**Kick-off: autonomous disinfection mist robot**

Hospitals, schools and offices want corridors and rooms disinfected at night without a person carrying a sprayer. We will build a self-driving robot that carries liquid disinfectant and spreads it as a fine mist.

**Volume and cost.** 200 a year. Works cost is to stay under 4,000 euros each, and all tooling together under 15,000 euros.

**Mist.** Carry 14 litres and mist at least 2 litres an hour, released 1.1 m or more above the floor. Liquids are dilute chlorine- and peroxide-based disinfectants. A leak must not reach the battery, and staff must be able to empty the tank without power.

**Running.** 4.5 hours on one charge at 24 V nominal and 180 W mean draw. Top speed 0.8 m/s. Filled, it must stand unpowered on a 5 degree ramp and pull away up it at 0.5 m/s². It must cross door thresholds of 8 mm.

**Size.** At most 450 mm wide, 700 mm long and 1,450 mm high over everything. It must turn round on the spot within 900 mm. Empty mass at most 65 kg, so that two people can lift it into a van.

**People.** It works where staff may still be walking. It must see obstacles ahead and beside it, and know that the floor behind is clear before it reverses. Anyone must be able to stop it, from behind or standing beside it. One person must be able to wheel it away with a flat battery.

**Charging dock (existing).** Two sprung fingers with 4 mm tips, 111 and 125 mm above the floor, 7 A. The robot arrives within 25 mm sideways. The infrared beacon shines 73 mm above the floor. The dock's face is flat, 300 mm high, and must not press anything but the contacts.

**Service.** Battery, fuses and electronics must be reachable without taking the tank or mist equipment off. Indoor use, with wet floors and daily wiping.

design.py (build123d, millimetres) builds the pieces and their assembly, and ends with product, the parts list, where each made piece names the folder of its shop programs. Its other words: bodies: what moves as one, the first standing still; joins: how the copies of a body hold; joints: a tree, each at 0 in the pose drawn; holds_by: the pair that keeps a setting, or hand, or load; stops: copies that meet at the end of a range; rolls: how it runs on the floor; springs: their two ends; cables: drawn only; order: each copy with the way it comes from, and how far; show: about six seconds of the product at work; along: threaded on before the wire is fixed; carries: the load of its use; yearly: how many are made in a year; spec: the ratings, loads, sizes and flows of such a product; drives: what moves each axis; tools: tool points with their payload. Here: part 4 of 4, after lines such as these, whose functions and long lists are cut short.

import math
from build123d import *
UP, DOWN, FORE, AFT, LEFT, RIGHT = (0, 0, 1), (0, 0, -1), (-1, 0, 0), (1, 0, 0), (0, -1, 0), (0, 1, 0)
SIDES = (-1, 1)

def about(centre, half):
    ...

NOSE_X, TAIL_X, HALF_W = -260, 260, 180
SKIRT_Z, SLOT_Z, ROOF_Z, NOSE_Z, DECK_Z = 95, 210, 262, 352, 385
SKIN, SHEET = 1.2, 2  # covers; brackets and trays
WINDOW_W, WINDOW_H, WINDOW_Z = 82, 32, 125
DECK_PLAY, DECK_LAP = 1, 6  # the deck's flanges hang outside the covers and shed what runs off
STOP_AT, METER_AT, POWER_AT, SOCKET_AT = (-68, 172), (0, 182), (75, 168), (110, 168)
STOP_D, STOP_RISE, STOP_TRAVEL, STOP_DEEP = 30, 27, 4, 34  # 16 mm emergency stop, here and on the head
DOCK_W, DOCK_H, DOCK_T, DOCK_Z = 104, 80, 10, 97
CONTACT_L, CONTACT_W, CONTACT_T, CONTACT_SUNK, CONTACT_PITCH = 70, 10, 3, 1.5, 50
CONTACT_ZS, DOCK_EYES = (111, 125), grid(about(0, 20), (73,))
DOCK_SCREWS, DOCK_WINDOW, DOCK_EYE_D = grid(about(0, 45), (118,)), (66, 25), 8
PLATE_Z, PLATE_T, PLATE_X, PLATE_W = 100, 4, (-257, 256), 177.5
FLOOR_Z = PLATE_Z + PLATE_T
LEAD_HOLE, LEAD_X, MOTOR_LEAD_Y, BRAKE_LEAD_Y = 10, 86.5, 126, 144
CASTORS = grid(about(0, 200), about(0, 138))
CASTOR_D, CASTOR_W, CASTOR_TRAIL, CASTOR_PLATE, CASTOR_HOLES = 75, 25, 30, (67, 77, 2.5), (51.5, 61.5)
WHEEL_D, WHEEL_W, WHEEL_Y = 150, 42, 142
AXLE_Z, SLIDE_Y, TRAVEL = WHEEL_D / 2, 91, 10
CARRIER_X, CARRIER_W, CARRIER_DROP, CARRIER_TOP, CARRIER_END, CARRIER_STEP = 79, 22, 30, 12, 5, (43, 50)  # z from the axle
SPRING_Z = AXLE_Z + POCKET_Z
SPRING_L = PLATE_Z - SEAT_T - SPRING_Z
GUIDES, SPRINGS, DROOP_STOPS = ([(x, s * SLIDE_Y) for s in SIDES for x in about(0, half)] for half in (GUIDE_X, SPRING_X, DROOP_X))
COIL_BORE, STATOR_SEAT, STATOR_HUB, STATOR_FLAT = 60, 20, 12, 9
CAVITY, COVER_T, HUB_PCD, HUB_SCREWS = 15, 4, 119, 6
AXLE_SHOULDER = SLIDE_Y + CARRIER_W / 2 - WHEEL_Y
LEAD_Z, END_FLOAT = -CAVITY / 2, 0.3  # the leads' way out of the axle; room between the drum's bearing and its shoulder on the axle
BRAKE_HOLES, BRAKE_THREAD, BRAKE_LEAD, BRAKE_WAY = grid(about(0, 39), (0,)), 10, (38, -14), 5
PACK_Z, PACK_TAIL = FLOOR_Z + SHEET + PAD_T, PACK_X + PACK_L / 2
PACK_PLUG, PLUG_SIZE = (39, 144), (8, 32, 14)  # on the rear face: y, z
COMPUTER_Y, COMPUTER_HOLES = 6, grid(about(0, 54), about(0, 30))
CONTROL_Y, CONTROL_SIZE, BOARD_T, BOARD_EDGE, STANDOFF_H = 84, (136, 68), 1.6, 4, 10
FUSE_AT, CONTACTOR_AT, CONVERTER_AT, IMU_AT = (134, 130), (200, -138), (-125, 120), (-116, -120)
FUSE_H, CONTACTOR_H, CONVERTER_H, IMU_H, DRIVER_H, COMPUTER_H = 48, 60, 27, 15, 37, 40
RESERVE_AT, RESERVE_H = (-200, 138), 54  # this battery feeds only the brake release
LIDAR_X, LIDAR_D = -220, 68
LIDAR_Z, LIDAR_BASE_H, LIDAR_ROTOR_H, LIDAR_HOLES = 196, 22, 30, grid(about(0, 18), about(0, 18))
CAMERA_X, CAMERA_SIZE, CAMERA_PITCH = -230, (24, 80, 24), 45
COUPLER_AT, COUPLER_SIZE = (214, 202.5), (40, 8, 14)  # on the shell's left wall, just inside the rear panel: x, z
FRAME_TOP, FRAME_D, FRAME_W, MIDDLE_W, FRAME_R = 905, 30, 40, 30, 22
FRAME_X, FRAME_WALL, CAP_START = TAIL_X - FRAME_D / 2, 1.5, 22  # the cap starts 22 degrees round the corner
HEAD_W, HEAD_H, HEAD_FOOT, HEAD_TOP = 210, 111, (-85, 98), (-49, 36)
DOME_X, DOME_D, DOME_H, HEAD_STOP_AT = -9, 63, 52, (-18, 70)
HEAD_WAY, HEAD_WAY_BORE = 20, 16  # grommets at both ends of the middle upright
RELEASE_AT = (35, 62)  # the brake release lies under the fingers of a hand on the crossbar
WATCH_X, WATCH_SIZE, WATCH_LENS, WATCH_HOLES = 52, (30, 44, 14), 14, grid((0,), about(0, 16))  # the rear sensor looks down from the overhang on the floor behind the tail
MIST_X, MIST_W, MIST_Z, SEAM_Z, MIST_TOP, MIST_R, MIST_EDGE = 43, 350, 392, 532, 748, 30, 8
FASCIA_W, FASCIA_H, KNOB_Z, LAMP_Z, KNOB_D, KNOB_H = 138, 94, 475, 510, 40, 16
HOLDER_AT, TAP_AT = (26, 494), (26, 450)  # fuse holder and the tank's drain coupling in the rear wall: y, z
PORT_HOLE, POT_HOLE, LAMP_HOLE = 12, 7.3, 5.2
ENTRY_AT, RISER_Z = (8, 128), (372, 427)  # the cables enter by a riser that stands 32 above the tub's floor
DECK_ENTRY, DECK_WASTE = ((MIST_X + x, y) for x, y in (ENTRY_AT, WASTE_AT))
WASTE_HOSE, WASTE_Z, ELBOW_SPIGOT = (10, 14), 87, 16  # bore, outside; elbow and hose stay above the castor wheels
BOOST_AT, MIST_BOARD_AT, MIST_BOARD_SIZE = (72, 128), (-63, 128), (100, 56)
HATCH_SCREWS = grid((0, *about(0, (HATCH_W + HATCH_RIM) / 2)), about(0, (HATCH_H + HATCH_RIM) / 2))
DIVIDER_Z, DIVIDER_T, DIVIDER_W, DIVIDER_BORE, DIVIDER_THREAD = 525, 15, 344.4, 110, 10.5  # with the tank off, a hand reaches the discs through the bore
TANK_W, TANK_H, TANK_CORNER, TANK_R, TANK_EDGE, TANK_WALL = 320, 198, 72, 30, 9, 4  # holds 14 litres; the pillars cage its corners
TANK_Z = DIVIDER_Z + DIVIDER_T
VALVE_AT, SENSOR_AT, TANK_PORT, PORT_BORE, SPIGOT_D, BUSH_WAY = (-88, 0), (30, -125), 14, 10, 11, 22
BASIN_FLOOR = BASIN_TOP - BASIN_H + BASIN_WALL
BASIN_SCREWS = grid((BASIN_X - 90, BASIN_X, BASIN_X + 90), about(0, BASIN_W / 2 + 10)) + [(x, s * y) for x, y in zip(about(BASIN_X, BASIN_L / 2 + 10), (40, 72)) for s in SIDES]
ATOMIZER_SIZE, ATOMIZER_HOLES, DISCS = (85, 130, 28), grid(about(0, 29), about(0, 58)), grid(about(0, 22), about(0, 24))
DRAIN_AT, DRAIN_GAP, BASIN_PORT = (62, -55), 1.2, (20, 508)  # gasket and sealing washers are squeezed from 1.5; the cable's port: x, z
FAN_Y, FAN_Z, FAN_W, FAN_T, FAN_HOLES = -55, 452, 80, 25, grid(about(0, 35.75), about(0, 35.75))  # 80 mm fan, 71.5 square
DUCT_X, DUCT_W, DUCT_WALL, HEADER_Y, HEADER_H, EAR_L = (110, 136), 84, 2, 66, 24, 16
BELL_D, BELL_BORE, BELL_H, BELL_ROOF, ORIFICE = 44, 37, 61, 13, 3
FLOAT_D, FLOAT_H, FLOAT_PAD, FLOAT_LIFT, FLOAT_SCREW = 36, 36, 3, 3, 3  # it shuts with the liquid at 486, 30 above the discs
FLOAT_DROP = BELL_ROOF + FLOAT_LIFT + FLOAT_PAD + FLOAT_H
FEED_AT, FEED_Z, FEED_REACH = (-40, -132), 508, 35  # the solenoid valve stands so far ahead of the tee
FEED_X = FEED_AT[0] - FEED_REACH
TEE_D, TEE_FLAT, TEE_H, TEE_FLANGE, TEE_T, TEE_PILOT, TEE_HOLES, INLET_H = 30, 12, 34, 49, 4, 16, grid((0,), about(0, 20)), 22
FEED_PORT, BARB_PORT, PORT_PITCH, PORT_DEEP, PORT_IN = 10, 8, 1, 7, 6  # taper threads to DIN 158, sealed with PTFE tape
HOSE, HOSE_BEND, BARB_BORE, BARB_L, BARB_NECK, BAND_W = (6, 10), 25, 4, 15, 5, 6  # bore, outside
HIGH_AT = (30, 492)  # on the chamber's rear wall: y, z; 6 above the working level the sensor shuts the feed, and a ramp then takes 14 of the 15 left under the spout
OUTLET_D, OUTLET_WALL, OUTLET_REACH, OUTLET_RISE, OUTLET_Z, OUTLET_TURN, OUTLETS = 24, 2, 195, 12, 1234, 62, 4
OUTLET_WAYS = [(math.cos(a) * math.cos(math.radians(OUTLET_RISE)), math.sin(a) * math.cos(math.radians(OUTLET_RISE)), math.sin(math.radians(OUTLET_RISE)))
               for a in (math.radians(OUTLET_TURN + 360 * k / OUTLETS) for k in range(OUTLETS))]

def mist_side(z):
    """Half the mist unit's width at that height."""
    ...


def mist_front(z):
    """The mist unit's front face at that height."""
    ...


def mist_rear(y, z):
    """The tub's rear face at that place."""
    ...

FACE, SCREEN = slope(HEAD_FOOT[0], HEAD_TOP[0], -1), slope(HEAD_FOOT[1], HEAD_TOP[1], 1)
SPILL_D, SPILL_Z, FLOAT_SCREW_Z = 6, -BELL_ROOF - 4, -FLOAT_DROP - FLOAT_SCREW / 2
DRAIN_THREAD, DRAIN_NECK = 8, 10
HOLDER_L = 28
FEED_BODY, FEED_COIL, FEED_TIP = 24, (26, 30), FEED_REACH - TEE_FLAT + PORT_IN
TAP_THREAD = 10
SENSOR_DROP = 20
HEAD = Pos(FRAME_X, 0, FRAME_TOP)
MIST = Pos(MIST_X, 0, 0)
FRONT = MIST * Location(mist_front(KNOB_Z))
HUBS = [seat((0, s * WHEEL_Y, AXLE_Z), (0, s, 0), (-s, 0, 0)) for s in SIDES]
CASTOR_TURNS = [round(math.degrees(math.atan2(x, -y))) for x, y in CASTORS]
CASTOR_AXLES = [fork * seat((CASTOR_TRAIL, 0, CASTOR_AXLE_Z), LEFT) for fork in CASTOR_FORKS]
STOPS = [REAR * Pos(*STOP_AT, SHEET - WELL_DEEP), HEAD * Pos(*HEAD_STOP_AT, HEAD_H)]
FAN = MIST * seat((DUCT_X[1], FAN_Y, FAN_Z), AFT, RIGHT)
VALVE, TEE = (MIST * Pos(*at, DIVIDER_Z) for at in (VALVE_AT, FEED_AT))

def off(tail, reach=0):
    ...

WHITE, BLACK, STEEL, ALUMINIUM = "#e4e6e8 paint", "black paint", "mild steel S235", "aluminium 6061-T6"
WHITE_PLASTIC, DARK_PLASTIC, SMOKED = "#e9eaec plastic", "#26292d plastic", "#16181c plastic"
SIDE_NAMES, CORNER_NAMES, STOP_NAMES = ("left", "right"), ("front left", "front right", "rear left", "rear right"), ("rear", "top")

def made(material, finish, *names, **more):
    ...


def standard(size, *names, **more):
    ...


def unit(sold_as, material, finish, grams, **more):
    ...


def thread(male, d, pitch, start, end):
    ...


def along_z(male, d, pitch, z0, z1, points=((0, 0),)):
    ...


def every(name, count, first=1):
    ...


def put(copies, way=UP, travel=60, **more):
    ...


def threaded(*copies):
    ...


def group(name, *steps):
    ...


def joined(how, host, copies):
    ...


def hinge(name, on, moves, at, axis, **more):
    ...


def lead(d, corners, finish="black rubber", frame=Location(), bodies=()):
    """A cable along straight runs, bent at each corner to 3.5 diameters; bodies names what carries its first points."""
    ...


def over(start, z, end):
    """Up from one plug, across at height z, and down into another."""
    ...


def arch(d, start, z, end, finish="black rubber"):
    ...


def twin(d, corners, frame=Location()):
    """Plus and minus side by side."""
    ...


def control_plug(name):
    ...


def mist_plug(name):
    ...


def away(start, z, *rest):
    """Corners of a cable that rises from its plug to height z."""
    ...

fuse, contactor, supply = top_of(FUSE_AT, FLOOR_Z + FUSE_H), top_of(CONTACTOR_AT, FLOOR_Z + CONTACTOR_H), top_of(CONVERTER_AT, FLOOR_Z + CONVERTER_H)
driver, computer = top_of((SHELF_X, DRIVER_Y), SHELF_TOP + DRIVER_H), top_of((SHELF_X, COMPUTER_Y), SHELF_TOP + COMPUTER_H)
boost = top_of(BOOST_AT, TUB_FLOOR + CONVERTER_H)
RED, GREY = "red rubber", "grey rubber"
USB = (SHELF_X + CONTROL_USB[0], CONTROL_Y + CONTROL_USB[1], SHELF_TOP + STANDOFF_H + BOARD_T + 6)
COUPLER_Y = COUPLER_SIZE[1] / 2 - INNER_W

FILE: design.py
def drive_cables(k, s):
    """Motor and brake leads loop in the drive tray before they rise through the chassis."""
    carrier, face, (x, z) = f"{SIDE_NAMES[k]} carrier", SLIDE_Y + CARRIER_W / 2, BRAKE_LEAD
    motor, brake = driver(-8 + 26 * k), driver(-18 + 22 * k)
    return [lead(6, [(0, s * (face - 2), AXLE_Z), (0, s * 36, AXLE_Z), (LEAD_X, s * 36, 66), (LEAD_X, s * MOTOR_LEAD_Y, 66), (LEAD_X, s * MOTOR_LEAD_Y, 288 + 8 * k), (*motor[:2], 288 + 8 * k), motor], bodies=[carrier] * 2),
            lead(3, [(x, s * face, AXLE_Z + z), (x, s * 48, AXLE_Z + z), (LEAD_X, s * 48, 46), (LEAD_X, s * BRAKE_LEAD_Y, 46), (LEAD_X, s * BRAKE_LEAD_Y, 302 + 4 * k), (*brake[:2], 302 + 4 * k), brake], GREY, bodies=[carrier] * 2),
            lead(2.8, [(1.3, 1.5, AXLE_SHOULDER - 2), (1.3, 1.5, LEAD_Z), (1.3, -COIL_BORE / 2, LEAD_Z)], RED, HUBS[k], [carrier] * 4),
            lead(2, [(-1.6, 1.5, AXLE_SHOULDER - 2), (-1.6, 1.5, LEAD_Z), (-1.6, -19, LEAD_Z)], GREY, HUBS[k], [carrier] * 4)]


def to_panel(start, z, x, y, *rest):
    """Corners of a cable that arches over at height z and comes down at x, y behind the rear panel."""
    return away(start, z, (x, y, z), (x, y, rest[0][2]), *rest)


def to_head(corners, place, *rest):
    """Corners of a cable that runs on up the middle upright, at one of six places round its axis."""
    x, y = (0.3 * HEAD_WAY_BORE * f(math.radians(60 * place)) for f in (math.cos, math.sin))
    return [*corners, (FRAME_X + x, y, NOSE_Z + 8), *[(FRAME_X + u, v, FRAME_TOP + w) for u, v, w in ((x, y, 24), *rest)]]


def hub_steps(k, s):
    """Each bearing is pressed home by its outer ring, and then slides on to the axle. Two guide rods in the drum's screw holes keep the magnets off the stator's teeth as it closes."""
    n, out, inward = k + 1, (0, s, 0), (0, -s, 0)
    return [group(f"drum {n}", put(f"Hub drum-{n}"), put(f"Drum bearing inner-{n}, Drum bearing outer-{n}", inward), put(f"Magnet ring-{n}", inward), put(f"Tyre-{n}", out)),
            group(f"cover {n}", put(f"Hub cover-{n}"), put(f"Brake body-{n}, Brake hub-{n}", inward), put(f"Cover bearing inner-{n}, Cover bearing outer-{n}", out), put(f"Encoder ring-{n}", out), put(f"Hub seal-{n}", inward)),
            group(f"carrier {n}", put(f"Wheel carrier-{n}"), put(every("Guide shaft", 2, 2 * k + 1))),
            group(f"drive {n}", put(f"Axle-{n}"), put(f"Lead bush-{n}", inward), put(f"Lead bush-{n + 2}", DOWN), put(f"Stator-{n}", out), put(f"Encoder head-{n}", inward),
                  put(f"@cover {n}", inward, 80), put(f"@drum {n}", out), put(every("Hub screw", HUB_SCREWS, 1 + HUB_SCREWS * k), inward),
                  put(f"@carrier {n}", inward), put(every("Axle set screw", 2, 2 * k + 1), DOWN), put(every("Brake screw", 2, 2 * k + 1), inward))]


def trailing(angle):
    return {f"{corner} swivel": angle - turn for corner, turn in zip(CORNER_NAMES, CASTOR_TURNS)}


def rolled(way):
    return {f"{corner} castor": round(math.degrees(2 * way / CASTOR_D)) for corner in CORNER_NAMES}


SHOW_RUN, CLEAT_NAMES = 600, every("Cleat", 6) + every("Chassis cleat", 2)
WET = {"material": "stainless steel 316", "finish": "stainless steel"}
CASTOR, STOP_BUTTON = "plate castor with double ball race, 75 mm polyurethane wheel, 100 mm high, 75 kg", "emergency stop button 16 mm, 30 mm head, twist release, 2 NC"
MOTOR, ENCODER = "frameless outer-rotor brushless motor 112 x 26, 24 V 100 W, 4 N m rated, 8 N m peak, Hall sensors", "magnetic ring encoder 54 x 40, 4096 counts, 5 V"
LIDAR, POT, FAN_UNIT = "360 degree lidar 68 x 52 with its motor, 12 m, 10 Hz, USB 5 V", "panel potentiometer 10k linear, 6 mm flatted shaft, M7 bush", "axial fan with brushless motor, 80 x 80 x 25, 24 V 7 W, 120 m3/h, 170 Pa"
POWER_BUTTON, SOCKET, AERIAL, DRAIN = "flush latching power button, M16, 3 A", "charge socket 16 mm, 2 pins, 7 A", "dual-band aerial, M10 stud", "solenoid drain valve, PP, 4 mm orifice, M12 inlet, 24 V 3 W, closed at rest"
BRAKE, HOLDER_UNIT = "slim hollow-shaft spring-applied brake 88 x 18, 3.2 N m, 24 V 8 W, hub bore 44 with flats", "panel fuse holder M12 with 5 x 20 fuse, 6.3 A"
COUPLING = "self-sealing panel quick coupling M12 x 1 with 6 mm hose tail, PP and EPDM, sold with its plug"
FACE_WAY, SCREEN_WAY, FRONT_WAY, REAR_WAY = FACE.z_dir, SCREEN.z_dir, mist_front(KNOB_Z).z_dir, mist_rear(*TAP_AT).z_dir

product = {
    "name": "Autonomous mist disinfection robot",
    "yearly": 200,
    "pieces": {
        **made(STEEL, WHITE, "Side upright", "Middle upright", "Crossbar", "Corner cap", "Deck", "Gusset", "Mist tab", "Head floor", "Cleat", "Shell ledge", "Stop well"),
        **made(STEEL, BLACK, "Chassis plate", "Battery cradle", "Post", "Bearer", "Cross tube", "Deck rail", "Shell rest", "Drive tray"),
        **made(STEEL, BLACK, "Chassis cleat", folder="cleat"),
        **made("steel DC01", WHITE, "Body wrap", "Slot floor", "Slot roof", "Nose", "Rear panel", "Head hood", "Head cheek"),
        **made(STEEL, "zinc steel", "Battery stop", "Electronics shelf"),
        **made("aluminium 5052-H32", "aluminium", "Camera bracket", "Lidar hanger"),
        **made(ALUMINIUM, "aluminium", "Wheel carrier", "Hub drum", "Hub cover", "Knob", "Lower pillar", "Upper pillar"),
        **made("steel C45", "blackened steel", "Axle"),
        **made("spring steel", "blackened steel", "Suspension spring"),
        **made("acetal (POM)", WHITE_PLASTIC, "Spring seat", "Dock block", "Aerial dome"),
        **made("brass C260", "brass", "Dock contact"),
        **made("foam", "black foam", "Battery pad", "Shelf pad", "Chamber gasket", "Hatch gasket", "Neck ring"),  # closed-cell EPDM
        **made("foam", "black foam", "Chimney ring"),  # semi-closed-cell EPDM duct seal, 5 kPa at most when squeezed 40 %
        **made("rubber EPDM", "black rubber", "Collar ring"),
        **made("FR4", "green", "Controller board", "Mist board"),
        **made("PC", SMOKED, "Camera window"),
        **made("acrylic", SMOKED, "Level window", "Control fascia", "Eye"),
        **made("acrylic", "#6aaed0 plastic", "Face plate"),
        **made("ABS", WHITE_PLASTIC, "Mist tub", "Mist hood", "Waste funnel", "Hatch frame", "Mist hatch"),
        **made("ABS", DARK_PLASTIC, "Mist lid"),
        **made("HDPE", "#dcdcd4 plastic", "Tank"),
        **made("HDPE", DARK_PLASTIC, "Filler cap"),
        **made("PP", "#b9bcbf plastic", "Tank shelf", "Valve body", "Feed tee"),
        **made("PVC", "#8d9296 plastic", "Mist chamber"),
        **made("PVC", "dark grey plastic", "Down pipe", "Cable riser"),
        **made("PA12", "grey plastic", "Air duct"),
        **made("stainless steel 316", "stainless steel", "Baffle", "Converter strip"),
        **made("PVC", WHITE_PLASTIC, "Pipe collar", "Mist pipe", "Outlet hub", "Outlet arm"),
        **standard("ISO7380 M3x6", "Camera screw", "Lidar screw", "Case screw", "Board screw", "Sensor screw", **WET),
        **standard("ISO7380 M3x10", "Hub screw", **WET),
        **standard("ISO7380 M4x6", "Bracket screw", "Panel screw", **WET),
        **standard("ISO7380 M4x8", "Unit screw", "Atomizer screw", "Clip screw", **WET),
        **standard("ISO7380 M4x10", "Dock screw", "Baffle screw", **WET),
        **standard("ISO7380 M4x12", "Converter screw", "Duct screw", "Tee screw", **WET),
        **standard("ISO7380 M4x14", "Chamber screw", **WET),
        **standard("ISO7380 M4x16", "Hatch screw", **WET),
        **standard("ISO7380 M5x8", "Head screw", **WET),
        **standard("ISO7380 M5x10", "Tray screw", "Cleat screw", **WET),
        **standard("ISO7380 M5x12", "Deck screw", **WET),
        **standard("ISO7380 M5x12", "Front deck screw", material="stainless steel 316", finish=WHITE),
        **standard("ISO7380 M5x16", "Shelf screw", **WET),
        **standard("ISO7380 M5x16", "Lid screw", material="stainless steel 316", finish="blackened steel"),
        **standard("ISO7380 M6x12", "Castor screw", **WET),
        **standard("ISO4762 M4x6", "Bush screw", **WET),
        **standard("ISO4762 M4x30", "Brake screw", **WET),
        **standard("ISO10642 M3x16", "Contact screw", material="brass", finish="brass"),
        **standard("ISO4026 M4x8", "Knob set screw", **WET),
        **standard("ISO4026 M5x10", "Axle set screw", **WET),
        **standard("TAPPING 2.9x9.5", "Dome screw"),
        **standard("TAPPING 4.2x38", "Fan screw", **WET),
        **standard("ROD M5x35", "Pillar stud", "Foot stud", **WET),
        **standard("ISO2338 5x60", "Cap bar", **WET),
        **standard("ISO4032 M3", "Contact nut", "Standoff nut", **WET),
        **standard("ISO4032 M5", "Foot nut", **WET),
        **standard("ISO4035 M8", "Valve nut", **WET),
        **standard("DIN1587 M4", "Atomizer nut", **WET),
        **standard("ISO10511 M3", "Float nut", **WET),
        **standard("ISO10511 M4", "Hanger nut"),
        **standard("STUD M4x10", "Hanger stud"),
        **standard("CLINCH M4", "Panel nut"),
        **standard("CLINCH M5", "Tray nut", "Cleat nut"),
        **standard("CLINCH M6", "Castor nut"),
        **standard("ISO4762 M3x50", "Float screw", **WET),
        **standard("BEARING 6003", "Cover bearing inner", "Cover bearing outer"),
        **standard("BEARING 6002", "Drum bearing inner", "Drum bearing outer"),
        **standard("FOOT 12x3", "Bump stop", "Droop stop"),
        **standard("ORING 55x3", "Cap O-ring", material="rubber EPDM"),  # both 50 Shore A, with silicone grease
        **standard("ORING 79x3", "Collar O-ring", material="rubber EPDM"),
        **standard("LED 5", "Lamp"),
        "Shelf nut": unit("blind rivet nut M5, flat head, sheet 0.5-3, steel", "zinc steel", "zinc steel", 2, threads=along_z(False, 5, 0.8, -6.5, -12)),
        "Deck nut": unit("serrated flange nut M5, class 8, zinc plated, DIN 6923", "steel, class 8", "zinc steel", 2.1, threads=along_z(False, 5, 0.8, 0, 5)),
        **{name: unit(f"top-hat rubber grommet, hole {hole}, bore {bore}, panel {t}", "rubber EPDM", "black rubber", 1.5) for name, hole, bore, t in
           (("Chassis grommet", 10, 6.2, 4), ("Deck grommet", 20, 16, 2), ("Drain grommet", 10, 7, 2), ("Chamber grommet", 12, 4.2, 2.7), ("Feed grommet", 14, 9.4, 2.7), ("Tank bush", 14, 10, 4))},
        **{name: unit(f"top-hat rubber grommet, hole 25, bore 19, sealing on a 20 mm pipe, panel {t}", "rubber EPDM", "black rubber", 2.5) for name, t in (("Waste grommet", 4), ("Pipe grommet", 2), ("Tub grommet", 2.7))},
        "Sealing washer": unit("bonded sealing washer M4, 10 x 1.5, EPDM on a stainless 316 back", "rubber EPDM", "black rubber", 0.4),
        "Edge seal": unit("U-channel edge seal with bulb, adhesive-lined, for 2 mm sheet, 360 long, EPDM", "rubber EPDM", "#c9ccce rubber", 18),
        "Deck shim": unit("pack of slotted shims 25 x 25, slot 6, leaves of 0.5, 1 and 2 made up to the gap, stainless", "stainless steel 304", "stainless steel", 17),
        **{name: unit(f"silicone hose {size[0]} x {size[1]}, cut to length", "silicone", finish, grams) for name, size, finish, grams in
           (("Feed hose", HOSE, "white rubber", 6), ("Drain hose", HOSE, "white rubber", 26), ("Waste hose", WASTE_HOSE, "black rubber", 31))},
        **{name: unit(f"single-ear hose clip {size[1]} mm, stainless 316", "stainless steel 316", "stainless steel", 1.2) for name, size in (("Hose band", HOSE), ("Waste hose band", WASTE_HOSE))},
        "Hose barb": unit("hose barb fitting M8 x 1 taper, hose 6 mm, straight, PP", "PP", "white plastic", 1, threads=along_z(True, BARB_PORT, PORT_PITCH, 0, -PORT_IN)),
        "Waste elbow": unit("PVC elbow, 17 mm spigot to 10 mm hose tail", "PVC", "dark grey plastic", 6),
        "Stow clip": unit("snap-in pipe clip 14 mm, for an M4 screw, black", "PP", "black plastic", 1.5),
        "Standoff": unit("hexagon standoff M3 x 10, male-female, brass", "brass", "brass", 2, threads=along_z(True, 3, 0.5, 0, -6) + along_z(False, 3, 0.5, STANDOFF_H, STANDOFF_H - 7)),
        "Mist foot": unit("rubber foot 24 x 7 with steel washer, for M5", "rubber", "black rubber", 4),
        "Guide bush": unit("linear ball bush 16 x 28 x 70, long, square flange, sealed, 1230 N", "bearing steel", "nickel", 200),
        "Guide shaft": unit("linear shaft 16 h6 x 130, hardened to 60 HRC, ground and hard-chromed, ends chamfered", "hardened shaft steel", "chrome", 205),
        "Brake body": unit(BRAKE, "zinc steel", "zinc steel", 480, threads=along_z(False, 4, 0.7, AXLE_SHOULDER, AXLE_SHOULDER + BRAKE_THREAD, BRAKE_HOLES)),
        "Brake hub": unit(BRAKE, "steel and friction lining", "blackened steel", 50),
        "Castor plate": unit(CASTOR, "zinc steel", "blackened steel", 153),
        "Castor fork": unit(CASTOR, "zinc steel", "blackened steel", 194),
        "Castor wheel": unit(CASTOR, "PA6", "#a9adb0 plastic", 42),
        "Castor tread": unit(CASTOR, "polyurethane", "black rubber", 45),
        "Stator": unit(MOTOR, "electrical steel and copper", "copper", 880),
        "Magnet ring": unit(MOTOR, "steel and NdFeB", "nickel", 300),
        "Encoder ring": unit(ENCODER, "bonded ferrite", "dark grey plastic", 8),
        "Encoder head": unit(ENCODER, "FR4", "green", 3),
        "Tyre": unit("solid polyurethane tyre 150 x 42, for a 126 rim", "polyurethane", "black rubber", 250),
        "Lead bush": unit("rubber cable bush, hole 8, for a 6 mm cable", "rubber NBR", "black rubber", 0.5),
        "Hub seal": unit("rotary shaft seal 17 x 28 x 5, type A, nbr", "rubber NBR", "black rubber", 3),
        "Battery": unit("LiFePO4 battery pack 25.6 V 35 Ah, 350 x 140 x 88, with protection board, thermistor, RS-485 charge gauge and pull strap", "PVC", "#2a5fae plastic", 7800),
        "Reserve battery": unit("LiFePO4 battery pack 25.6 V 0.6 Ah, 44 x 44 x 54 on a foot with two M4 holes, 1 A, with protection board", "PVC", "#2a5fae plastic", 200),
        "Fuse block": unit("fuse block, 30 A main and 6 blade fuses, with a blocking diode and a sense tap for each of two charge inlets, and minus bus", "PA6", "black plastic", 120),
        "Contactor": unit("DC contactor 50 A, coil 24 V 3 W", "PA6", "grey plastic", 190),
        "Computer converter": unit("DC-DC converter 24 V to 12 V, 5 A, potted", "aluminium", "aluminium", 130),
        "Atomizer converter": unit("DC-DC converter 24 V to 36 V, 3 A, with active-high enable input, potted", "aluminium", "aluminium", 140),
        "Inertial unit": unit("nine-axis inertial unit, I2C, 5 V", "aluminium", "#c0281e paint", 35),
        "Servo driver": unit("dual hub servo driver 24 V, 2 x 15 A, 30 A peak, RS-485, two brake outputs, shorts the windings when its supply is cut, "
                             "24 V push-mode input that opens the brakes and lifts the short", "aluminium", "black paint", 430),
        "Computer": unit("fanless navigation computer 12 V 20 W, with wireless and audio amplifier", "aluminium", "dark grey paint", 420),
        "Depth camera": unit("depth camera 80 x 24 x 24, USB 5 V", "aluminium", "black paint", 70, threads=[thread(False, 3, 0.5, [0, y, 0], [-6, y, 0]) for y in about(0, CAMERA_PITCH / 2)]),
        "Lidar base": unit(LIDAR, "PC", "black plastic", 110, threads=along_z(False, 3, 0.5, 0, 6, LIDAR_HOLES)),
        "Lidar rotor": unit(LIDAR, "PC", "black plastic", 70),
        "Lidar coupler": unit("self-adhesive USB coupler 40 x 14 x 8", "ABS", "black plastic", 8),
        "Rear sensor": unit("3D time-of-flight sensor 44 x 30 x 14, 90 x 70 degrees, 0.1 to 2.5 m, USB 5 V", "aluminium", "black paint", 30, threads=along_z(False, 3, 0.5, 0, 6, WATCH_HOLES)),
        "Stop button body": unit(STOP_BUTTON, "PA6", "black plastic", 5, threads=along_z(True, 16, 1, -9.5, -0.5)),
        "Stop button head": unit(STOP_BUTTON, "PA6", "#701c16 plastic", 6),
        "Stop button nut": unit(STOP_BUTTON, "PA6", "grey plastic", 1.5, threads=along_z(False, 16, 1, -5.9, -2)),
        "Stop button contacts": unit(STOP_BUTTON, "PA6", "grey plastic", 5),
        "Battery meter": unit("snap-in battery meter 60 x 38, 24 V", "ABS", "black plastic", 25),
        "Power button": unit(POWER_BUTTON, "stainless steel 304", "stainless steel", 16, threads=along_z(True, 16, 1, 0, -15)),
        "Release button": unit("flush momentary button, M16, 3 A, one make and one break contact", "stainless steel 304", "stainless steel", 16, threads=along_z(True, 16, 1, 0, -15)),
        "Charge socket": unit(SOCKET, "zinc", "nickel", 12, threads=along_z(True, 16, 1, 0, -12)),
        "Button nut": unit("panel nut M16 x 1", "brass", "nickel", 2.4, threads=along_z(False, 16, 1, 0, 3)),
        "Dock receiver": unit("infrared docking receiver, M8 barrel, 5 V", "PC", SMOKED, 2, threads=along_z(True, DOCK_EYE_D, 1.25, 0, DOCK_T)),
        "Screen": unit("7 inch touch screen 186 x 108 with bonding gasket, 12 V 4 W", "glass", "#10141c plastic", 330),
        "Speaker": unit("splash-proof mylar loudspeaker, 50 mm, 8 ohm, 1 W", "zinc steel", "aluminium", 37),
        "Aerial": unit(AERIAL, "ABS", "black plastic", 25, threads=along_z(True, 10, 1, 0, -10)),
        "Aerial nut": unit("panel nut M10 x 1", "brass", "nickel", 2, threads=along_z(False, 10, 1, 0, 3)),
        "Potentiometer body": unit(POT, "zinc steel", "zinc steel", 6.5, threads=along_z(True, 7, 0.75, 1, 7)),
        "Potentiometer shaft": unit(POT, "aluminium", "aluminium", 1.6),
        "Potentiometer nut": unit(POT, "brass", "nickel", 0.8, threads=along_z(False, 7, 0.75, 0, 2.5)),
        "Fan frame": unit(FAN_UNIT, "PBT-GF30", "black plastic", 60),
        "Fan rotor": unit(FAN_UNIT, "PBT-GF30", "dark grey plastic", 38),
        "Atomizer": unit("four-disc ultrasonic atomizer 1.7 MHz, 36 V 100 W, 2.4 l/h, with low-level probe and thermal cut-out", "stainless steel 316", "stainless steel", 620),
        "Drain valve": unit(DRAIN, "PP", "white plastic", 70, threads=along_z(False, PORT_HOLE, 1, 0, -DRAIN_THREAD)),
        "Drain gasket": unit("flat gasket 12 x 20 x 1.5, EPDM", "rubber EPDM", "black rubber", 0.4),
        "Drain nut": unit("flush tank inlet M12 x 1 with slotted head, PP", "PP", "white plastic", 1, threads=along_z(True, PORT_HOLE, 1, 0, -DRAIN_NECK)),
        "Tank outlet": unit("self-closing push-in tank outlet with 60 mesh strainer, hole 20, for an 11 mm spigot, EPDM and PP", "rubber EPDM", "black rubber", 6),
        "Feed valve": unit("solenoid angle valve, PP, 4 mm orifice, M10 x 1 taper inlet, 6 mm hose tail, 24 V 3 W, closed at rest", "PP", "white plastic", 70,
                           threads=[thread(True, FEED_PORT, PORT_PITCH, [FEED_TIP - PORT_IN - 2, 0, 0], [FEED_TIP, 0, 0])]),
        "Drain coupling": unit(COUPLING, "PP", "black plastic", 6, threads=along_z(True, PORT_HOLE, 1, 0, -TAP_THREAD)),
        "Coupling nut": unit(COUPLING, "PP", "black plastic", 0.5, threads=along_z(False, PORT_HOLE, 1, 0, 3)),
        "High level sensor": unit("capacitive through-wall level sensor 20 x 12, 5 V, open collector, conducting when dry", "ABS", "black plastic", 6),
        "Fuse holder": unit(HOLDER_UNIT, "PA6", "black plastic", 7, threads=along_z(True, PORT_HOLE, 1, 0, -10)),
        "Fuse holder nut": unit(HOLDER_UNIT, "PA6", "black plastic", 0.5, threads=along_z(False, PORT_HOLE, 1, 0, 3)),
        "Float": unit("closed hollow float 36 x 36 with silicone ball tip", "PP", "white plastic", 12),
        "Level sensor": unit("optical liquid level sensor, push-in 11 mm, 5 V", "PPSU", "black plastic", 6),
    },
    "bodies": {
        "base": ["Chassis plate-1"],
        **{f"{side} carrier": [f"{name}-{k + 1}" for name in ("Wheel carrier", "Brake body", "Axle", "Lead bush", "Stator", "Encoder head", "Cover bearing inner", "Drum bearing inner")]
           + [f"Lead bush-{k + 3}"] + [copy for name in ("Guide shaft", "Axle set screw", "Brake screw") for copy in every(name, 2, 2 * k + 1)] for k, side in enumerate(SIDE_NAMES)},
        **{f"{side} wheel": [f"{name}-{k + 1}" for name in ("Hub drum", "Hub cover", "Brake hub", "Tyre", "Magnet ring", "Encoder ring", "Hub seal", "Cover bearing outer", "Drum bearing outer")]
           + every("Hub screw", HUB_SCREWS, HUB_SCREWS * k + 1) for k, side in enumerate(SIDE_NAMES)},
        **{f"{corner} fork": [f"Castor fork-{n}"] for n, corner in enumerate(CORNER_NAMES, 1)},
        **{f"{corner} castor": [f"Castor wheel-{n}", f"Castor tread-{n}"] for n, corner in enumerate(CORNER_NAMES, 1)},
        "lidar rotor": ["Lidar rotor-1"],
        "fan rotor": ["Fan rotor-1"],
        "knob": ["Knob-1", "Potentiometer shaft-1", "Knob set screw-1"],
        "float": ["Float-1"],
        **{f"{where} stop head": [f"Stop button head-{n}"] for n, where in enumerate(STOP_NAMES, 1)},
    },
    "joins": [
        # MIG welds
        *joined("weld", "Chassis plate-1", ["Battery cradle-1", *every("Post", 4), *every("Chassis cleat", 2), *every("Shell rest", 2)]),
        *[[f"Post-{k + 1}", other, "weld"] for k in range(4) for other in (f"Bearer-{k % 2 + 1}", f"Cross tube-{k // 2 + 1}")],
        *[[rail, tube, "weld"] for rail in every("Deck rail", 2) for tube in every("Cross tube", 2)],
        *joined("weld", "Deck-1", ["Middle upright-1", *every("Side upright", 2), *every("Gusset", 2), *every("Mist tab", 2)]),
        *joined("weld", "Crossbar-1", ["Middle upright-1", "Head floor-1", *every("Side upright", 2), *every("Corner cap", 2)]),
        *[[f"Gusset-{n}", f"Side upright-{n}", "weld"] for n in (1, 2)],
        # TIG seams, ground flush; cleats, ledges and well are spot welded
        *joined("weld", "Body wrap-1", "Slot floor-1, Slot roof-1, Nose-1, Cleat-1, Cleat-2, Shell ledge-1, Shell ledge-2"),
        ["Stop well-1", "Rear panel-1", "weld"],
        *joined("weld", "Head hood-1", every("Head cheek", 2)),
        *[[f"Cleat-{3 + k}", f"Head cheek-{k % 2 + 1}", "weld"] for k in range(4)],
        *joined("press", "Chassis plate-1", every("Castor nut", 16) + every("Tray nut", 4)),
        *joined("press", "Body wrap-1", every("Panel nut", 4)),
        *joined("press", "Slot floor-1", every("Hanger stud", 4)),
        *[[f"Cleat nut-{n}", cleat, "press"] for n, cleat in enumerate(CLEAT_NAMES, 1)],
        *[[f"Shelf nut-{k + 1}", f"Bearer-{k % 2 + 1}", "crimp"] for k in range(4)],
        *[[f"{a}-{n}", f"{b}-{n}", how] for n in (1, 2) for a, b, how in (
            ("Stator", "Axle", "press"), ("Lead bush", "Axle", "press"), ("Brake hub", "Hub cover", "press"), ("Cover bearing outer", "Hub cover", "press"),
            ("Drum bearing outer", "Hub drum", "press"), ("Hub seal", "Hub cover", "press"), ("Magnet ring", "Hub drum", "glue"), ("Tyre", "Hub drum", "glue"),
            ("Encoder ring", "Hub cover", "glue"), ("Encoder head", "Stator", "glue"))],
        *[[f"Lead bush-{n + 2}", f"Axle-{n}", "press"] for n in (1, 2)],
        *[[f"Guide shaft-{k + 1}", f"Wheel carrier-{k // 2 + 1}", "press"] for k in range(4)],
        *joined("press", "Chassis plate-1", every("Spring seat", 4)),
        *joined("glue", "Chassis plate-1", every("Bump stop", 2)),
        *joined("glue", "Drive tray-1", every("Droop stop", 4)),
        ["Battery pad-1", "Battery cradle-1", "glue"], ["Shelf pad-1", "Electronics shelf-1", "glue"], ["Camera window-1", "Body wrap-1", "glue"],
        ["Battery meter-1", "Rear panel-1", "snap"], ["Lidar coupler-1", "Body wrap-1", "glue"], ["Edge seal-1", "Deck-1", "glue"], ["Cap bar-1", "Filler cap-1", "press"],
        *joined("glue", "Head hood-1", ["Face plate-1", "Screen-1", *every("Eye", 2), *every("Speaker", 2)]),
        *joined("glue", "Mist tub-1", "Control fascia-1, Lamp-1, Waste funnel-1, Hatch frame-1, Converter strip-1"),
        *joined("glue", "Mist hood-1", "Level window-1, Neck ring-1"), ["Collar ring-1", "Pipe collar-1", "glue"],
        ["Air duct-1", "Mist chamber-1", "glue"],  # a bead of silicone that only seals, and is cut to part them; screws carry the duct
        ["Cable riser-1", "Tub grommet-1", "press"], *joined("press", "Down pipe-1", "Pipe grommet-2, Waste grommet-1"),
        ["Level sensor-1", "Tank bush-1", "press"], ["Tank outlet-1", "Tank-1", "press"],

        *joined("press", "Cap O-ring-1", "Filler cap-1, Tank-1"), *joined("press", "Collar O-ring-1", "Pipe collar-1, Tank-1"),
        *[[f"{hose} hose-1", tail, "press"] for hose, tails in (("Feed", ("Feed valve-1", "Hose barb-1")), ("Drain", ("Hose barb-2", "Drain coupling-1")), ("Waste", ("Waste elbow-1",))) for tail in tails],
        *joined("clamp", "Feed hose-1", every("Hose band", 2)), *joined("clamp", "Drain hose-1", every("Hose band", 2, 3)), ["Waste hose band-1", "Waste hose-1", "clamp"],
        ["Waste elbow-1", "Down pipe-1", "glue"], ["High level sensor-1", "Mist chamber-1", "glue"],
        *joined("glue", "Mist pipe-1", "Pipe collar-1, Outlet hub-1"),
        *joined("glue", "Outlet hub-1", every("Outlet arm", OUTLETS)),
    ],
    "joints": [
        *[{"name": f"{side} suspension", "type": "slide", "on": "base", "moves": f"{side} carrier", "at": [0, s * SLIDE_Y, AXLE_Z], "axis": UP, "range": [-TRAVEL, TRAVEL]} for s, side in zip(SIDES, SIDE_NAMES)],
        *[hinge(f"{side} wheel", f"{side} carrier", f"{side} wheel", (0, s * WHEEL_Y, AXLE_Z), LEFT) for s, side in zip(SIDES, SIDE_NAMES)],
        *[hinge(f"{corner} swivel", "base", f"{corner} fork", (x, y, PLATE_Z), UP) for (x, y), corner in zip(CASTORS, CORNER_NAMES)],
        *[hinge(f"{corner} castor", f"{corner} fork", f"{corner} castor", at.position, at.z_axis.direction) for at, corner in zip(CASTOR_AXLES, CORNER_NAMES)],
        hinge("lidar", "base", "lidar rotor", (LIDAR_X, 0, LIDAR_Z + LIDAR_BASE_H), UP),
        hinge("fan", "base", "fan rotor", FAN.position, AFT),
        hinge("mist knob", "base", "knob", FRONT.position, -FRONT_WAY, range=[-150, 150], holds_by=["Potentiometer body-1", "Potentiometer shaft-1"]),
        # The float is also free to turn in its bell
        {"name": "float valve", "type": "slide", "on": "base", "moves": "float", "at": [MIST_X + VALVE_AT[0], VALVE_AT[1], DIVIDER_Z - FLOAT_DROP], "axis": UP, "range": [0, FLOAT_LIFT], "holds_by": "load"},
        *[{"name": f"{where} stop button", "type": "slide", "on": "base", "moves": f"{where} stop head", "at": list(at.position), "axis": list(-at.z_axis.direction), "range": [0, STOP_TRAVEL],
           "holds_by": [f"Stop button body-{n}", f"Stop button head-{n}"]} for n, (where, at) in enumerate(zip(STOP_NAMES, STOPS), 1)],
    ],
    "stops": [
        *[{"joint": f"{side} suspension", "at": at, "between": [f"Wheel carrier-{n}", stop]} for n, side in enumerate(SIDE_NAMES, 1) for at, stop in ((TRAVEL, f"Bump stop-{n}"), (-TRAVEL, f"Droop stop-{2 * n}"))],
        {"joint": "float valve", "at": 0, "between": ["Float-1", "Float screw-1"]},
        {"joint": "float valve", "at": FLOAT_LIFT, "between": ["Float-1", "Valve body-1"]},
    ],
    "springs": [{"copy": f"Suspension spring-{k + 1}", "from": [f"{SIDE_NAMES[k // 2]} carrier", [x, y, SPRING_Z]], "to": ["base", [x, y, SPRING_Z + SPRING_L]]} for k, (x, y) in enumerate(SPRINGS)],
    "drives": [
        # 0.8 m/s; filled, it takes 4 N m to gain 0.5 m/s2 on a 5 degree ramp, and 2.2 of the brake's 3.2 N m to stand there
        *[{"joint": f"{side} wheel", "by": [f"Stator-{n}", f"Magnet ring-{n}"], "rated": 4, "peak": 8, "speed": 612, "brake": True} for n, side in enumerate(SIDE_NAMES, 1)],
        {"joint": "lidar", "by": ["Lidar base-1", "Lidar rotor-1"], "rated": 0.01, "peak": 0.02, "speed": 3600},
        {"joint": "fan", "by": ["Fan frame-1", "Fan rotor-1"], "rated": 0.005, "peak": 0.01, "speed": 44400},
    ],
    "tools": [{"on": "Tank-1", "at": [MIST_X, 0, TANK_Z + TANK_H / 2], "payload_kg": 14}],  # the liquid
    "rolls": {"along": list(FORE), "wheels": [[f"{side} wheel", f"Tyre-{n}"] for n, side in enumerate(SIDE_NAMES, 1)]},
    # Rails
    #   Pack, 25.6 V 35 Ah: 30 A main fuse in the fuse block, 6 mm2 pair. Dock contacts and hand socket charge it at 7 A, each through its own diode and 10 A fuse, so that neither makes the other live.
    #   Switched 24 V, contactor 50 A: servo driver (2 x 6 A rated, 2 x 12 A peak, brakes 2 x 0.35 A, 4 mm2) and, through a 7.5 A fuse and its own of 6.3 A, mist unit (5 A, 2 x 1 mm2).
    #   Control 24 V, 3 A fuse, 2 A on the controller board, through the power button: the board (5 V, 0.5 A), contactor coil, battery meter and computer converter, 1.5 A in all.
    #   Release 24 V, 1.5 A fuse on the controller board, ahead of power button and contactor: the driver's push-mode input, 0.8 A.
    #     The reserve battery charges from the pack through a diode and a resistor on the board, and feeds this rail through a second diode when the pack is flat.
    #     A third diode, in the rail's own feed from the pack, keeps the reserve from running down into a low pack.
    #   12 V 5 A, computer converter: computer and screen. USB 5 V from the computer: lidar, through the coupler on the shell, depth camera and rear sensor.
    #   36 V 3 A, atomizer converter: atomizer.
    # Loads and inputs
    #   Hub motors, Hall sensors, encoders: servo driver, one 6 mm cable each, through the hollow axle.
    #   Brakes: the driver's brake outputs, one 3 mm cable each. Their springs close them whenever the contactor is open.
    #   Release button under the head: its break contact drops the contactor, its make contact opens the brakes and frees the windings. While it is held, 15 N wheel the robot, stopped, switched off or flat.
    #     The computer shuts down at a twentieth of the charge; the reserve battery's 15 Wh open the brakes for 48 minutes, and the charge cord feeds them too.
    #   Stop buttons, on the head 1040 above the floor and in the rear panel: one contact of each in series with the contactor's coil, the other to the controller.
    #     Either cuts drives, mist and feed, and the computer stays on. A run starts, and starts again after a stop or a push, only from the touch screen.
    #   Rear sensor: computer. It sees feet and drops to 600 behind the tail; the robot reverses only to dock, at 0.3 m/s and 2 N m a wheel (53 N) at most, and only while the sensor reports a clear floor.
    #   Charge inlets: each is sensed ahead of its diode by the controller board; a live cord in the hand socket holds the contactor open.
    #   Inertial unit and dock receivers: controller board, which reports to the computer by USB, and talks RS-485 to driver, mist board and the pack's gauge.
    #   Fan, feed and drain valves, converter's enable, lamp, knob, level sensors: mist board. Speakers, aerial, screen: computer, through the middle upright.
    #   The feed valve is open only while it mists. The high level sensor, wet or unplugged, shuts it without the microcontroller, and raises an alarm.
    #   The drain valve empties the chamber, through the air duct's gutter, the down pipe and the waste hose. A hose plugged into the drain coupling empties the tank without power.
    #   The rear panel's leads arch high, which lets it be laid beside the robot; the level sensor's loop lets the tank be lifted and unplugged.
    # On each board, plugs of one series and size have one pin-out, so that no lead fits a socket that would harm it.
    # Each lead ends in a keyed plug or a ring terminal and is tied to the frame; plugs, terminals and ties are not drawn
    "cables": [
        *[lead(6, [(PACK_TAIL + PLUG_SIZE[0], PACK_PLUG[0] + 11 - 22 * k, PACK_PLUG[1]), (220 + 9 * k, PACK_PLUG[0] + 11 - 22 * k, PACK_PLUG[1]), (220 + 9 * k, 115 + 9 * k, PACK_PLUG[1]),
                   (FUSE_AT[0] + 22, 115 + 9 * k, PACK_PLUG[1])], finish) for k, finish in enumerate((RED, "black rubber"))],
        lead(3, to_panel(control_plug("pack"), 246, 208, PACK_PLUG[0], (PACK_TAIL + PLUG_SIZE[0], *PACK_PLUG)), GREY),
        arch(6, fuse(-15, 2), 316, contactor(-10), RED),
        arch(6, contactor(10), 280, driver(42), RED),
        arch(6, fuse(17, 2), 294, driver(28)),
        lead(3, [(*contactor(12, 4)[:2], FLOOR_Z + CONTACTOR_H - 4), (212, -112, FLOOR_Z + CONTACTOR_H - 4), (212, -112, 328), (170, -112, 328), (*fuse(-5, 2)[:2], 328), fuse(-5, 2)], RED),
        *drive_cables(0, -1), *drive_cables(1, 1),
        *twin(2, away(control_plug("converter"), 252, (24, 140, 252), (24, 140, 184), (*supply(15, 6)[:2], 184), supply(15, 6))),
        *twin(2.5, away(supply(-15, 12), 194, (40, 132, 194), (40, 132, 280), (*computer(-42)[:2], 280), computer(-42))),
        *twin(2, over(fuse(4, 15), 254, control_plug("supply"))),
        arch(3, fuse(20, 16), 244, control_plug("charge"), GREY),
        *twin(1.6, away(control_plug("coil"), 310, (166, -152, 310), (*contactor(0, -14)[:2], 310), (*contactor(0, -14)[:2], FLOOR_Z + CONTACTOR_H - 8))),
        arch(3, control_plug("driver"), 272, driver(-40), GREY),
        lead(3, [USB, (16, *USB[1:]), (16, USB[1], 266), (*computer(-32)[:2], 266), computer(-32)], GREY),
        arch(4, control_plug("stop"), 338, (off(STOPS[0], 3 - STOP_DEEP).X, STOP_AT[0] + 4, STOP_AT[1] + 7)),
        *twin(1.6, away(control_plug("push"), 256, (162, COMPUTER_Y, 256), (*driver(52)[:2], 256), driver(52))),
        *twin(2, away(control_plug("power"), 304, (216, 110, 304), (216, POWER_AT[0], 304), (216, *POWER_AT), (TAIL_X - 26, *POWER_AT))),
        *twin(1.6, to_panel(control_plug("meter"), 322, 228, 14, (TAIL_X - 16, 14, METER_AT[1]))),
        *twin(3, [(FUSE_AT[0] + 22, 146, 142), *to_panel((172, 146, 142), 270, 224, SOCKET_AT[0], (TAIL_X - 20, *SOCKET_AT))]),
        *[lead(3.5, [(FUSE_AT[0] + 22, 132 + 6 * k, 120), *away((186, 132 + 6 * k, 120), 244 + 6 * k, (238, 118 + 6 * k, 244 + 6 * k), (238, 56 - 8 * k, 244 + 6 * k), (238, 56 - 8 * k, z), (TAIL_X - 4.5, CONTACT_PITCH / 2, z))], finish)
          for k, (z, finish) in enumerate(zip(CONTACT_ZS, ("black rubber", RED)))],
        *[lead(2.5, away(control_plug(name), 304 + 4 * k, (238, 36 * s, 304 + 4 * k), (238, 36 * s, 150), (243, y, 112), (243, y, z), (TAIL_X - 6, y, z)), GREY)
          for k, (s, name, (y, z)) in enumerate(zip(SIDES, ("dock left", "dock right"), DOCK_EYES))],
        lead(3, away(control_plug("imu"), 298, (20, -132, 298), (20, -132, 186), (*IMU_AT, 186), (*IMU_AT, FLOOR_Z + IMU_H)), GREY),
        lead(2.5, away(control_plug("reserve"), 240, (-4, 112, 240), (-4, 112, 172), (RESERVE_AT[0], 112, 172), (*RESERVE_AT, 172), (*RESERVE_AT, FLOOR_Z + RESERVE_H)), GREY),
        lead(3.5, away(computer(-16), 272, (160, -120, 272), (248, -120, 272), (248, -120, COUPLER_AT[1]), (248, COUPLER_Y, COUPLER_AT[1]), (COUPLER_AT[0] + COUPLER_SIZE[0] / 2, COUPLER_Y, COUPLER_AT[1])), GREY),
        lead(3.5, [(x, y, COUPLER_AT[1]) for x, y in ((COUPLER_AT[0] - COUPLER_SIZE[0] / 2, COUPLER_Y), (-166, COUPLER_Y), (-166, 0), (LIDAR_X + LIDAR_D / 2, 0))], GREY),  # tied to the shell
        lead(3.5, away(computer(-24), 284, (-4, -112, 284), (-4, -112, 172), (-196, -112, 172), (-196, -20, 172), (CAMERA_X - 12, -20, 172), (CAMERA_X - 12, -20, WINDOW_Z + CAMERA_SIZE[2] / 2)), GREY),
        lead(5, [*away(fuse(-6, 12), 330, (DECK_ENTRY[0] + 3, DECK_ENTRY[1], 330)),
                 *[(MIST_X + x, y, z) for x, y, z in ((ENTRY_AT[0] + 3, ENTRY_AT[1], 480), (110, 112, 480), (152, 88, HOLDER_AT[1]), (152, HOLDER_AT[0] + 5, HOLDER_AT[1]))]], RED),
        lead(5, [(mist_side(HOLDER_AT[1]) - HOLDER_L, *HOLDER_AT), (112, *HOLDER_AT), (112, boost(0, -8)[1], 458), (*boost(-18, -8)[:2], 458), boost(-18, -8)], RED, MIST),
        lead(4, away(control_plug("mist"), 312, (DECK_ENTRY[0] - 3, DECK_ENTRY[1], 330), (DECK_ENTRY[0] - 3, DECK_ENTRY[1], 452), (MIST_X + mist_plug("link")[0], mist_plug("link")[1], 452),
                     (MIST_X + mist_plug("link")[0], *mist_plug("link")[1:])), GREY),
        lead(5, to_head(away(computer(48), 334), 0, (51, 0, 52)), GREY),
        lead(3.5, to_head(away(computer(38), 270, (FRAME_X, -56, NOSE_Z + 8)), 5, (6, -16, 44), (WATCH_X - 8, -16, 44), (WATCH_X - 8, -16, SHEET + WATCH_SIZE[2])), GREY),
        lead(4, to_head(away(control_plug("head stop"), 332), 2, (*HEAD_STOP_AT, 44), (HEAD_STOP_AT[0] + 4, HEAD_STOP_AT[1] - 6, HEAD_H - STOP_DEEP))),
        lead(3, to_head(away(computer(28), 340), 3, (DOME_X, 0, 60), (DOME_X, 0, HEAD_H - 10)), GREY),
        *twin(1.4, to_head(away(computer(16), 346), 4, (-24, -45, 50), (-47, -45, 62))),
        lead(4, to_head(away(control_plug("release"), 262, (232, 24, NOSE_Z + 8)), 1, (8, 24, 52), (*RELEASE_AT, 52), (*RELEASE_AT, 26)), RED),
        *twin(1.4, [(-47, -41, 62), (-32, -41, 57), (-32, 45, 57), (-47, 45, 62)], HEAD),
        *twin(1.6, over(boost(-8, 16), 458, mist_plug("supply")), MIST),
        *twin(1.4, over(boost(-18, 16), 446, mist_plug("enable")), MIST),
        lead(5, away(boost(18, 8), BASIN_PORT[1], (BASIN_PORT[0], BOOST_AT[1] + 8, BASIN_PORT[1]), (BASIN_PORT[0], 0, BASIN_PORT[1]), (BASIN_PORT[0], 0, BASIN_FLOOR + ATOMIZER_SIZE[2] - 3)), frame=MIST),
        *twin(1.4, away(mist_plug("fan"), 446, (0, 96, 446), (150, 96, 434), (150, FAN_Y + FAN_W / 2, 434)), MIST),
        *twin(1.6, away(mist_plug("drain"), 436, (-36, 96, 436), (DRAIN_AT[0], 98, 436), (DRAIN_AT[0], 98, 413), (DRAIN_AT[0], DRAIN_AT[1] + 40, 413)), MIST),
        lead(2.5, away(mist_plug("knob"), 434, (-104, 96, 434), (-150, 96, 434), (-168, 0, 434), (-168, 0, KNOB_Z - 17.5)), GREY, MIST),
        *twin(1.4, away(mist_plug("lamp"), LAMP_Z, (-145, 104, LAMP_Z), (-145, 0, LAMP_Z), (-167, 0, LAMP_Z)), MIST),
        *twin(1.6, away(mist_plug("feed"), 476, (-76, 98, 476), (-138, 98, 476), (-138, -108, 476), (FEED_X - 30, FEED_AT[1], 476), (FEED_X - 30, FEED_AT[1], FEED_Z - FEED_COIL[0] / 2)), MIST),
        lead(2.5, away(mist_plug("high"), HIGH_AT[1], (-20, 100, HIGH_AT[1]), (95, 100, HIGH_AT[1]), (95, HIGH_AT[0] + 10, HIGH_AT[1])), GREY, MIST),
        lead(2.5, away(mist_plug("level"), 492, (-150, 100, 492), (-150, -100, 492), (-150, -100, 424), (-15, -104, 424), (-15, -140, 500), (8, -140, 500), (8, -140, 404),
                       (*SENSOR_AT, 404), (*SENSOR_AT, TANK_Z - SENSOR_DROP)), GREY, MIST),
    ],
    "order": [
        *[group(f"cleat {n}", put(cleat), put(f"Cleat nut-{n}", FORE if "Chassis" in cleat else UP, 30)) for n, cleat in enumerate(CLEAT_NAMES, 1)],
        put("Chassis plate-1"), put(every("Castor nut", 16) + every("Tray nut", 4), UP, 20), put("Battery cradle-1"), put(every("Post", 4)), put("Bearer-1", LEFT), put("Bearer-2", RIGHT), put(every("Cross tube", 2)),
        put("Deck rail-1", LEFT), put("Deck rail-2", RIGHT), put(every("Shell rest", 2)), put("@cleat 7"), put("@cleat 8"),
        put(every("Shelf nut", 4), UP, 20), put(every("Chassis grommet", 4) + ["Waste grommet-1"], UP, 20), put(every("Bump stop", 2), DOWN),
        *[step for k, s in enumerate(SIDES) for step in hub_steps(k, s)],
        # The chassis lies on its back; the bushes' screws are tightened, past the carriers, once the shafts have lined them up
        put(every("Guide bush", 4), DOWN, 80), put(every("Bush screw", 16), DOWN),
        put(every("Spring seat", 4), DOWN), put(every("Suspension spring", 4), DOWN), put("@drive 1", DOWN, 110), put("@drive 2", DOWN, 110),
        group("tray", put("Drive tray-1"), put(every("Droop stop", 4))), put("@tray", DOWN, 120), put(every("Tray screw", 4), DOWN),
        *[put([f"Castor {part}-{n}" for part in ("plate", "fork", "wheel", "tread")], DOWN) for n in range(1, 5)],
        *[{"put": every("Castor screw", 16)[k::2], "path": [[0, 0, -13], [0, 40 * s, 0]]} for k, s in enumerate(SIDES)],
        put("Battery pad-1", AFT, 450), put("Battery-1", AFT, 450), put("Battery stop-1", AFT),
        put("Fuse block-1, Contactor-1, Computer converter-1, Inertial unit-1, Reserve battery-1", UP, 100), put(every("Unit screw", 10)),
        group("camera", put("Camera bracket-1"), put("Depth camera-1", FORE), put(every("Camera screw", 2), AFT)), put("@camera"), put(every("Bracket screw", 4)),
        group("shelf", put("Electronics shelf-1"), put("Shelf pad-1", DOWN), put("Servo driver-1, Computer-1"), put(every("Case screw", 8)), put(every("Standoff", 4)), put("Controller board-1"), put(every("Board screw", 4))),
        put("@shelf", UP, 200), put(every("Shelf screw", 4)),
        group("frame", put("Deck-1"), put("Side upright-1, Side upright-2, Middle upright-1"), put(every("Gusset", 2) + every("Mist tab", 2)), put("Crossbar-1"), put(every("Corner cap", 2)), put("Head floor-1"),
              put("Deck grommet-2, Pipe grommet-1, Pipe grommet-2"), put("Deck grommet-1, Edge seal-1", DOWN),
              put("Rear sensor-1"), put(every("Sensor screw", 2) + ["Release button-1"], DOWN), put("Button nut-3")),
        # The deck's screws are started, shims to suit each gap are pushed up round them, and then they are drawn tight
        put("@frame"), put(every("Deck screw", 2) + ["Front deck screw-1"], LEFT), put(every("Deck screw", 2, 3) + ["Front deck screw-2"], RIGHT), put(every("Deck shim", 6), DOWN, 40),
        put("Down pipe-1", UP, 320), put("Waste elbow-1", DOWN, 30), put(every("Stow clip", 2), DOWN, 30), put(every("Clip screw", 2), DOWN, 30), threaded("Waste hose-1"), threaded("Waste hose band-1"),
        group("head", put("Head hood-1"), put("Head cheek-1", LEFT), put("Head cheek-2", RIGHT), *[put(f"@cleat {n}", DOWN) for n in range(3, 7)],
              put("Face plate-1", FACE_WAY), put(every("Eye", 2), FACE_WAY), put(every("Speaker", 2), -FACE_WAY, 20), put("Aerial-1"), put("Stop button body-2, Stop button head-2"),
              put("Aerial nut-1, Stop button nut-2", DOWN, 40), put("Stop button contacts-2", DOWN, 40),
              put("Aerial dome-1"), put(every("Dome screw", 3), DOWN, 20), put("Screen-1", SCREEN_WAY)),
        put("@head"), put(every("Head screw", 4), DOWN, 20),
        group("valve", put("Valve body-1"), put("Hose barb-1", LEFT), put("Float-1", DOWN), put("Float screw-1", LEFT), put("Float nut-1", RIGHT)),
        group("feed", put("Feed tee-1"), put("Feed valve-1", FORE), put("Hose barb-2", DOWN)),
        group("chamber", put("Mist chamber-1"), put("Chamber grommet-1", RIGHT), put("Feed grommet-1", LEFT), put("High level sensor-1", AFT), put("Drain nut-1", UP, 110), put("Drain gasket-1", DOWN), put("Drain valve-1", DOWN), put("Atomizer-1", UP, 110), put(every("Atomizer screw", 4), UP, 110),
              put(every("Sealing washer", 4), DOWN), put(every("Atomizer nut", 4), DOWN)),
        group("duct", put("Air duct-1"), put("Drain grommet-1", FORE), put("Fan frame-1, Fan rotor-1", AFT), put(every("Fan screw", 4), AFT)),
        group("mist maker", put("Tank shelf-1"), put("@valve", DOWN), put("Valve nut-1"), put("Baffle-1", DOWN), put(every("Baffle screw", 2), DOWN), put("Chamber gasket-1", DOWN, 80), put("@chamber", DOWN, 80),
              put(every("Chamber screw", len(BASIN_SCREWS)), DOWN, 110), put("@duct", AFT, 100), put(every("Duct screw", 2), DOWN, 120),
              put("@feed", DOWN), put(every("Tee screw", 2), DOWN), threaded("Feed hose-1"), threaded(*every("Hose band", 2))),
        group("tank", put("Tank-1"), put("Tank outlet-1, Tank bush-1", DOWN), put("Level sensor-1", DOWN)),
        group("hood", put("Mist hood-1"), put("Level window-1", AFT, 20), put("Neck ring-1", DOWN, 230)),
        group("mist unit", put("Mist tub-1"), put("Hatch frame-1", LEFT, 40), put("Waste funnel-1", DOWN), put("Tub grommet-1"), put("Cable riser-1", DOWN), put("Fuse holder-1, Drain coupling-1", REAR_WAY), put("Fuse holder nut-1, Coupling nut-1", -REAR_WAY, 40),
              put(every("Standoff", 4, 5)), put(every("Standoff nut", 4), DOWN),
              put("Mist board-1"), put(every("Board screw", 4, 5)), put("Converter strip-1", DOWN), put("Atomizer converter-1"), put(every("Converter screw", 2)),
              put("Potentiometer body-1, Potentiometer shaft-1, Lamp-1", -FRONT_WAY, 30), put("Potentiometer nut-1", FRONT_WAY), put("Control fascia-1", FRONT_WAY), put("Knob-1", FRONT_WAY), put("Knob set screw-1", -mist_front(KNOB_Z).y_dir, 30),
              put(every("Lower pillar", 4)), put(every("Foot stud", 4), DOWN), put(every("Mist foot", 4), DOWN), put(every("Foot nut", 4), DOWN),
              # The drain hose is clipped to the coupling in the open tub, and to the tee while the mist maker hangs 80 above its seat
              threaded("Drain hose-1"), threaded(*every("Hose band", 2, 3)), put("@mist maker", UP, 140), put(every("Pillar stud", 4)), put(every("Upper pillar", 4)),
              put("Chimney ring-1", UP, 220), put("@tank", UP, 240), put("@hood", UP, 230), put("Mist lid-1"), put(every("Lid screw", 4)),
              put("Hatch gasket-1", RIGHT), put("Mist hatch-1", RIGHT), put(every("Hatch screw", len(HATCH_SCREWS)), RIGHT)),
        {"put": ["@mist unit"], "path": [[0, 0, 35], [-400, 0, 0]]},
        *[{"put": every("Deck nut", 4)[k::2], "path": [[0, 0, -50], [0, 100 * s, 0]]} for k, s in enumerate(SIDES)],
        group("cap", put("Filler cap-1"), put("Cap bar-1", LEFT, 70), put("Cap O-ring-1", DOWN)), put("@cap"),
        group("mast", put("Pipe collar-1"), put("Collar ring-1", DOWN), put("Collar O-ring-1", DOWN), put("Mist pipe-1"), put("Outlet hub-1"), *[put(f"Outlet arm-{n}", way) for n, way in enumerate(OUTLET_WAYS, 1)]),
        put("@mast", UP, 80),
        # The covers go on last and come off first: the rear panel for battery, fuses, contactor and the lidar's plug, the shell for everything else in the base
        group("lidar", put("Lidar hanger-1"), put("Lidar base-1, Lidar rotor-1"), put(every("Lidar screw", 4), DOWN)),
        group("slot floor", put("Slot floor-1"), put(every("Hanger stud", 4), UP, 20)),
        group("shell", put("Body wrap-1"), put("@slot floor", DOWN, 130), put("Slot roof-1", UP, 160), put("Nose-1", FORE, 130), put("@cleat 1", DOWN), put("@cleat 2", DOWN), put(every("Shell ledge", 2), DOWN, 100),
              put(every("Panel nut", 4), FORE, 20), put("Camera window-1", AFT, 20), put("Lidar coupler-1", RIGHT, 20), put("@lidar", DOWN, 70), put(every("Hanger nut", 4), DOWN, 20)),
        put("@shell", FORE, 540), put(every("Cleat screw", 2), DOWN, 15),
        group("dock", put("Dock block-1"), put(every("Dock contact", 2), AFT), put(every("Contact screw", 4), AFT), put(every("Contact nut", 4), FORE), put(every("Dock receiver", 2), FORE)),
        group("rear", put("Rear panel-1"), put("Stop well-1", FORE), put("Stop button body-1, Stop button head-1", AFT), put("Stop button nut-1", FORE),
              put("Stop button contacts-1", FORE), put("Battery meter-1, Power button-1, Charge socket-1", AFT), put(every("Button nut", 2), FORE), put("@dock", AFT), put(every("Dock screw", 2), FORE)),
        {"put": ["@rear"], "path": [[0, 0, -DECK_LAP - 1], [100, 0, 0]]}, put(every("Panel screw", 4) + every("Cleat screw", 2, 3), AFT),
    ],
    "show": [
        {"move": {"mist knob": 120, "lidar": 360, **trailing(0)}, "seconds": 1},
        {"move": {"roll": SHOW_RUN, **rolled(SHOW_RUN), "lidar": 1800, "fan": 2160, "float valve": FLOAT_LIFT}, "seconds": 2.5, "steady": True},
        {"move": {**trailing(180), "lidar": 2160, "fan": 2880, "left suspension": TRAVEL, "right suspension": TRAVEL}, "seconds": 0.8},
        {"move": {"roll": 0, **rolled(2 * SHOW_RUN), "lidar": 3240, "fan": 4320, "float valve": 0, "left suspension": 0, "right suspension": 0}, "seconds": 2},
    ],
    "carries": [{"on": ["Tank-1"], "newtons": 140}],
    "spec": {
        "grams": 50000,
        "size": [None, None, 1286], "volts": 24, "watts": 180, "run_hours": 4.5,
        "flows": [
            {"of": "water", "bar": 0.02, "in": list(off(TEE, INLET_H - 2)), "out": [MIST_X + VALVE_AT[0] + BELL_D / 2 - 1, VALVE_AT[1], DIVIDER_Z + SPILL_Z],
             "open": {"float valve": 0}, "shut": {"float valve": FLOAT_LIFT}, "bore": 2},
            {"of": "air", "bar": 0, "in": [MIST_X + DUCT_X[1] - 6, FAN_Y, FAN_Z], "out": list(Vector(MIST_X, 0, OUTLET_Z) + Vector(OUTLET_WAYS[0]) * (OUTLET_REACH - 5)), "bore": 12},
        ],
    },
}
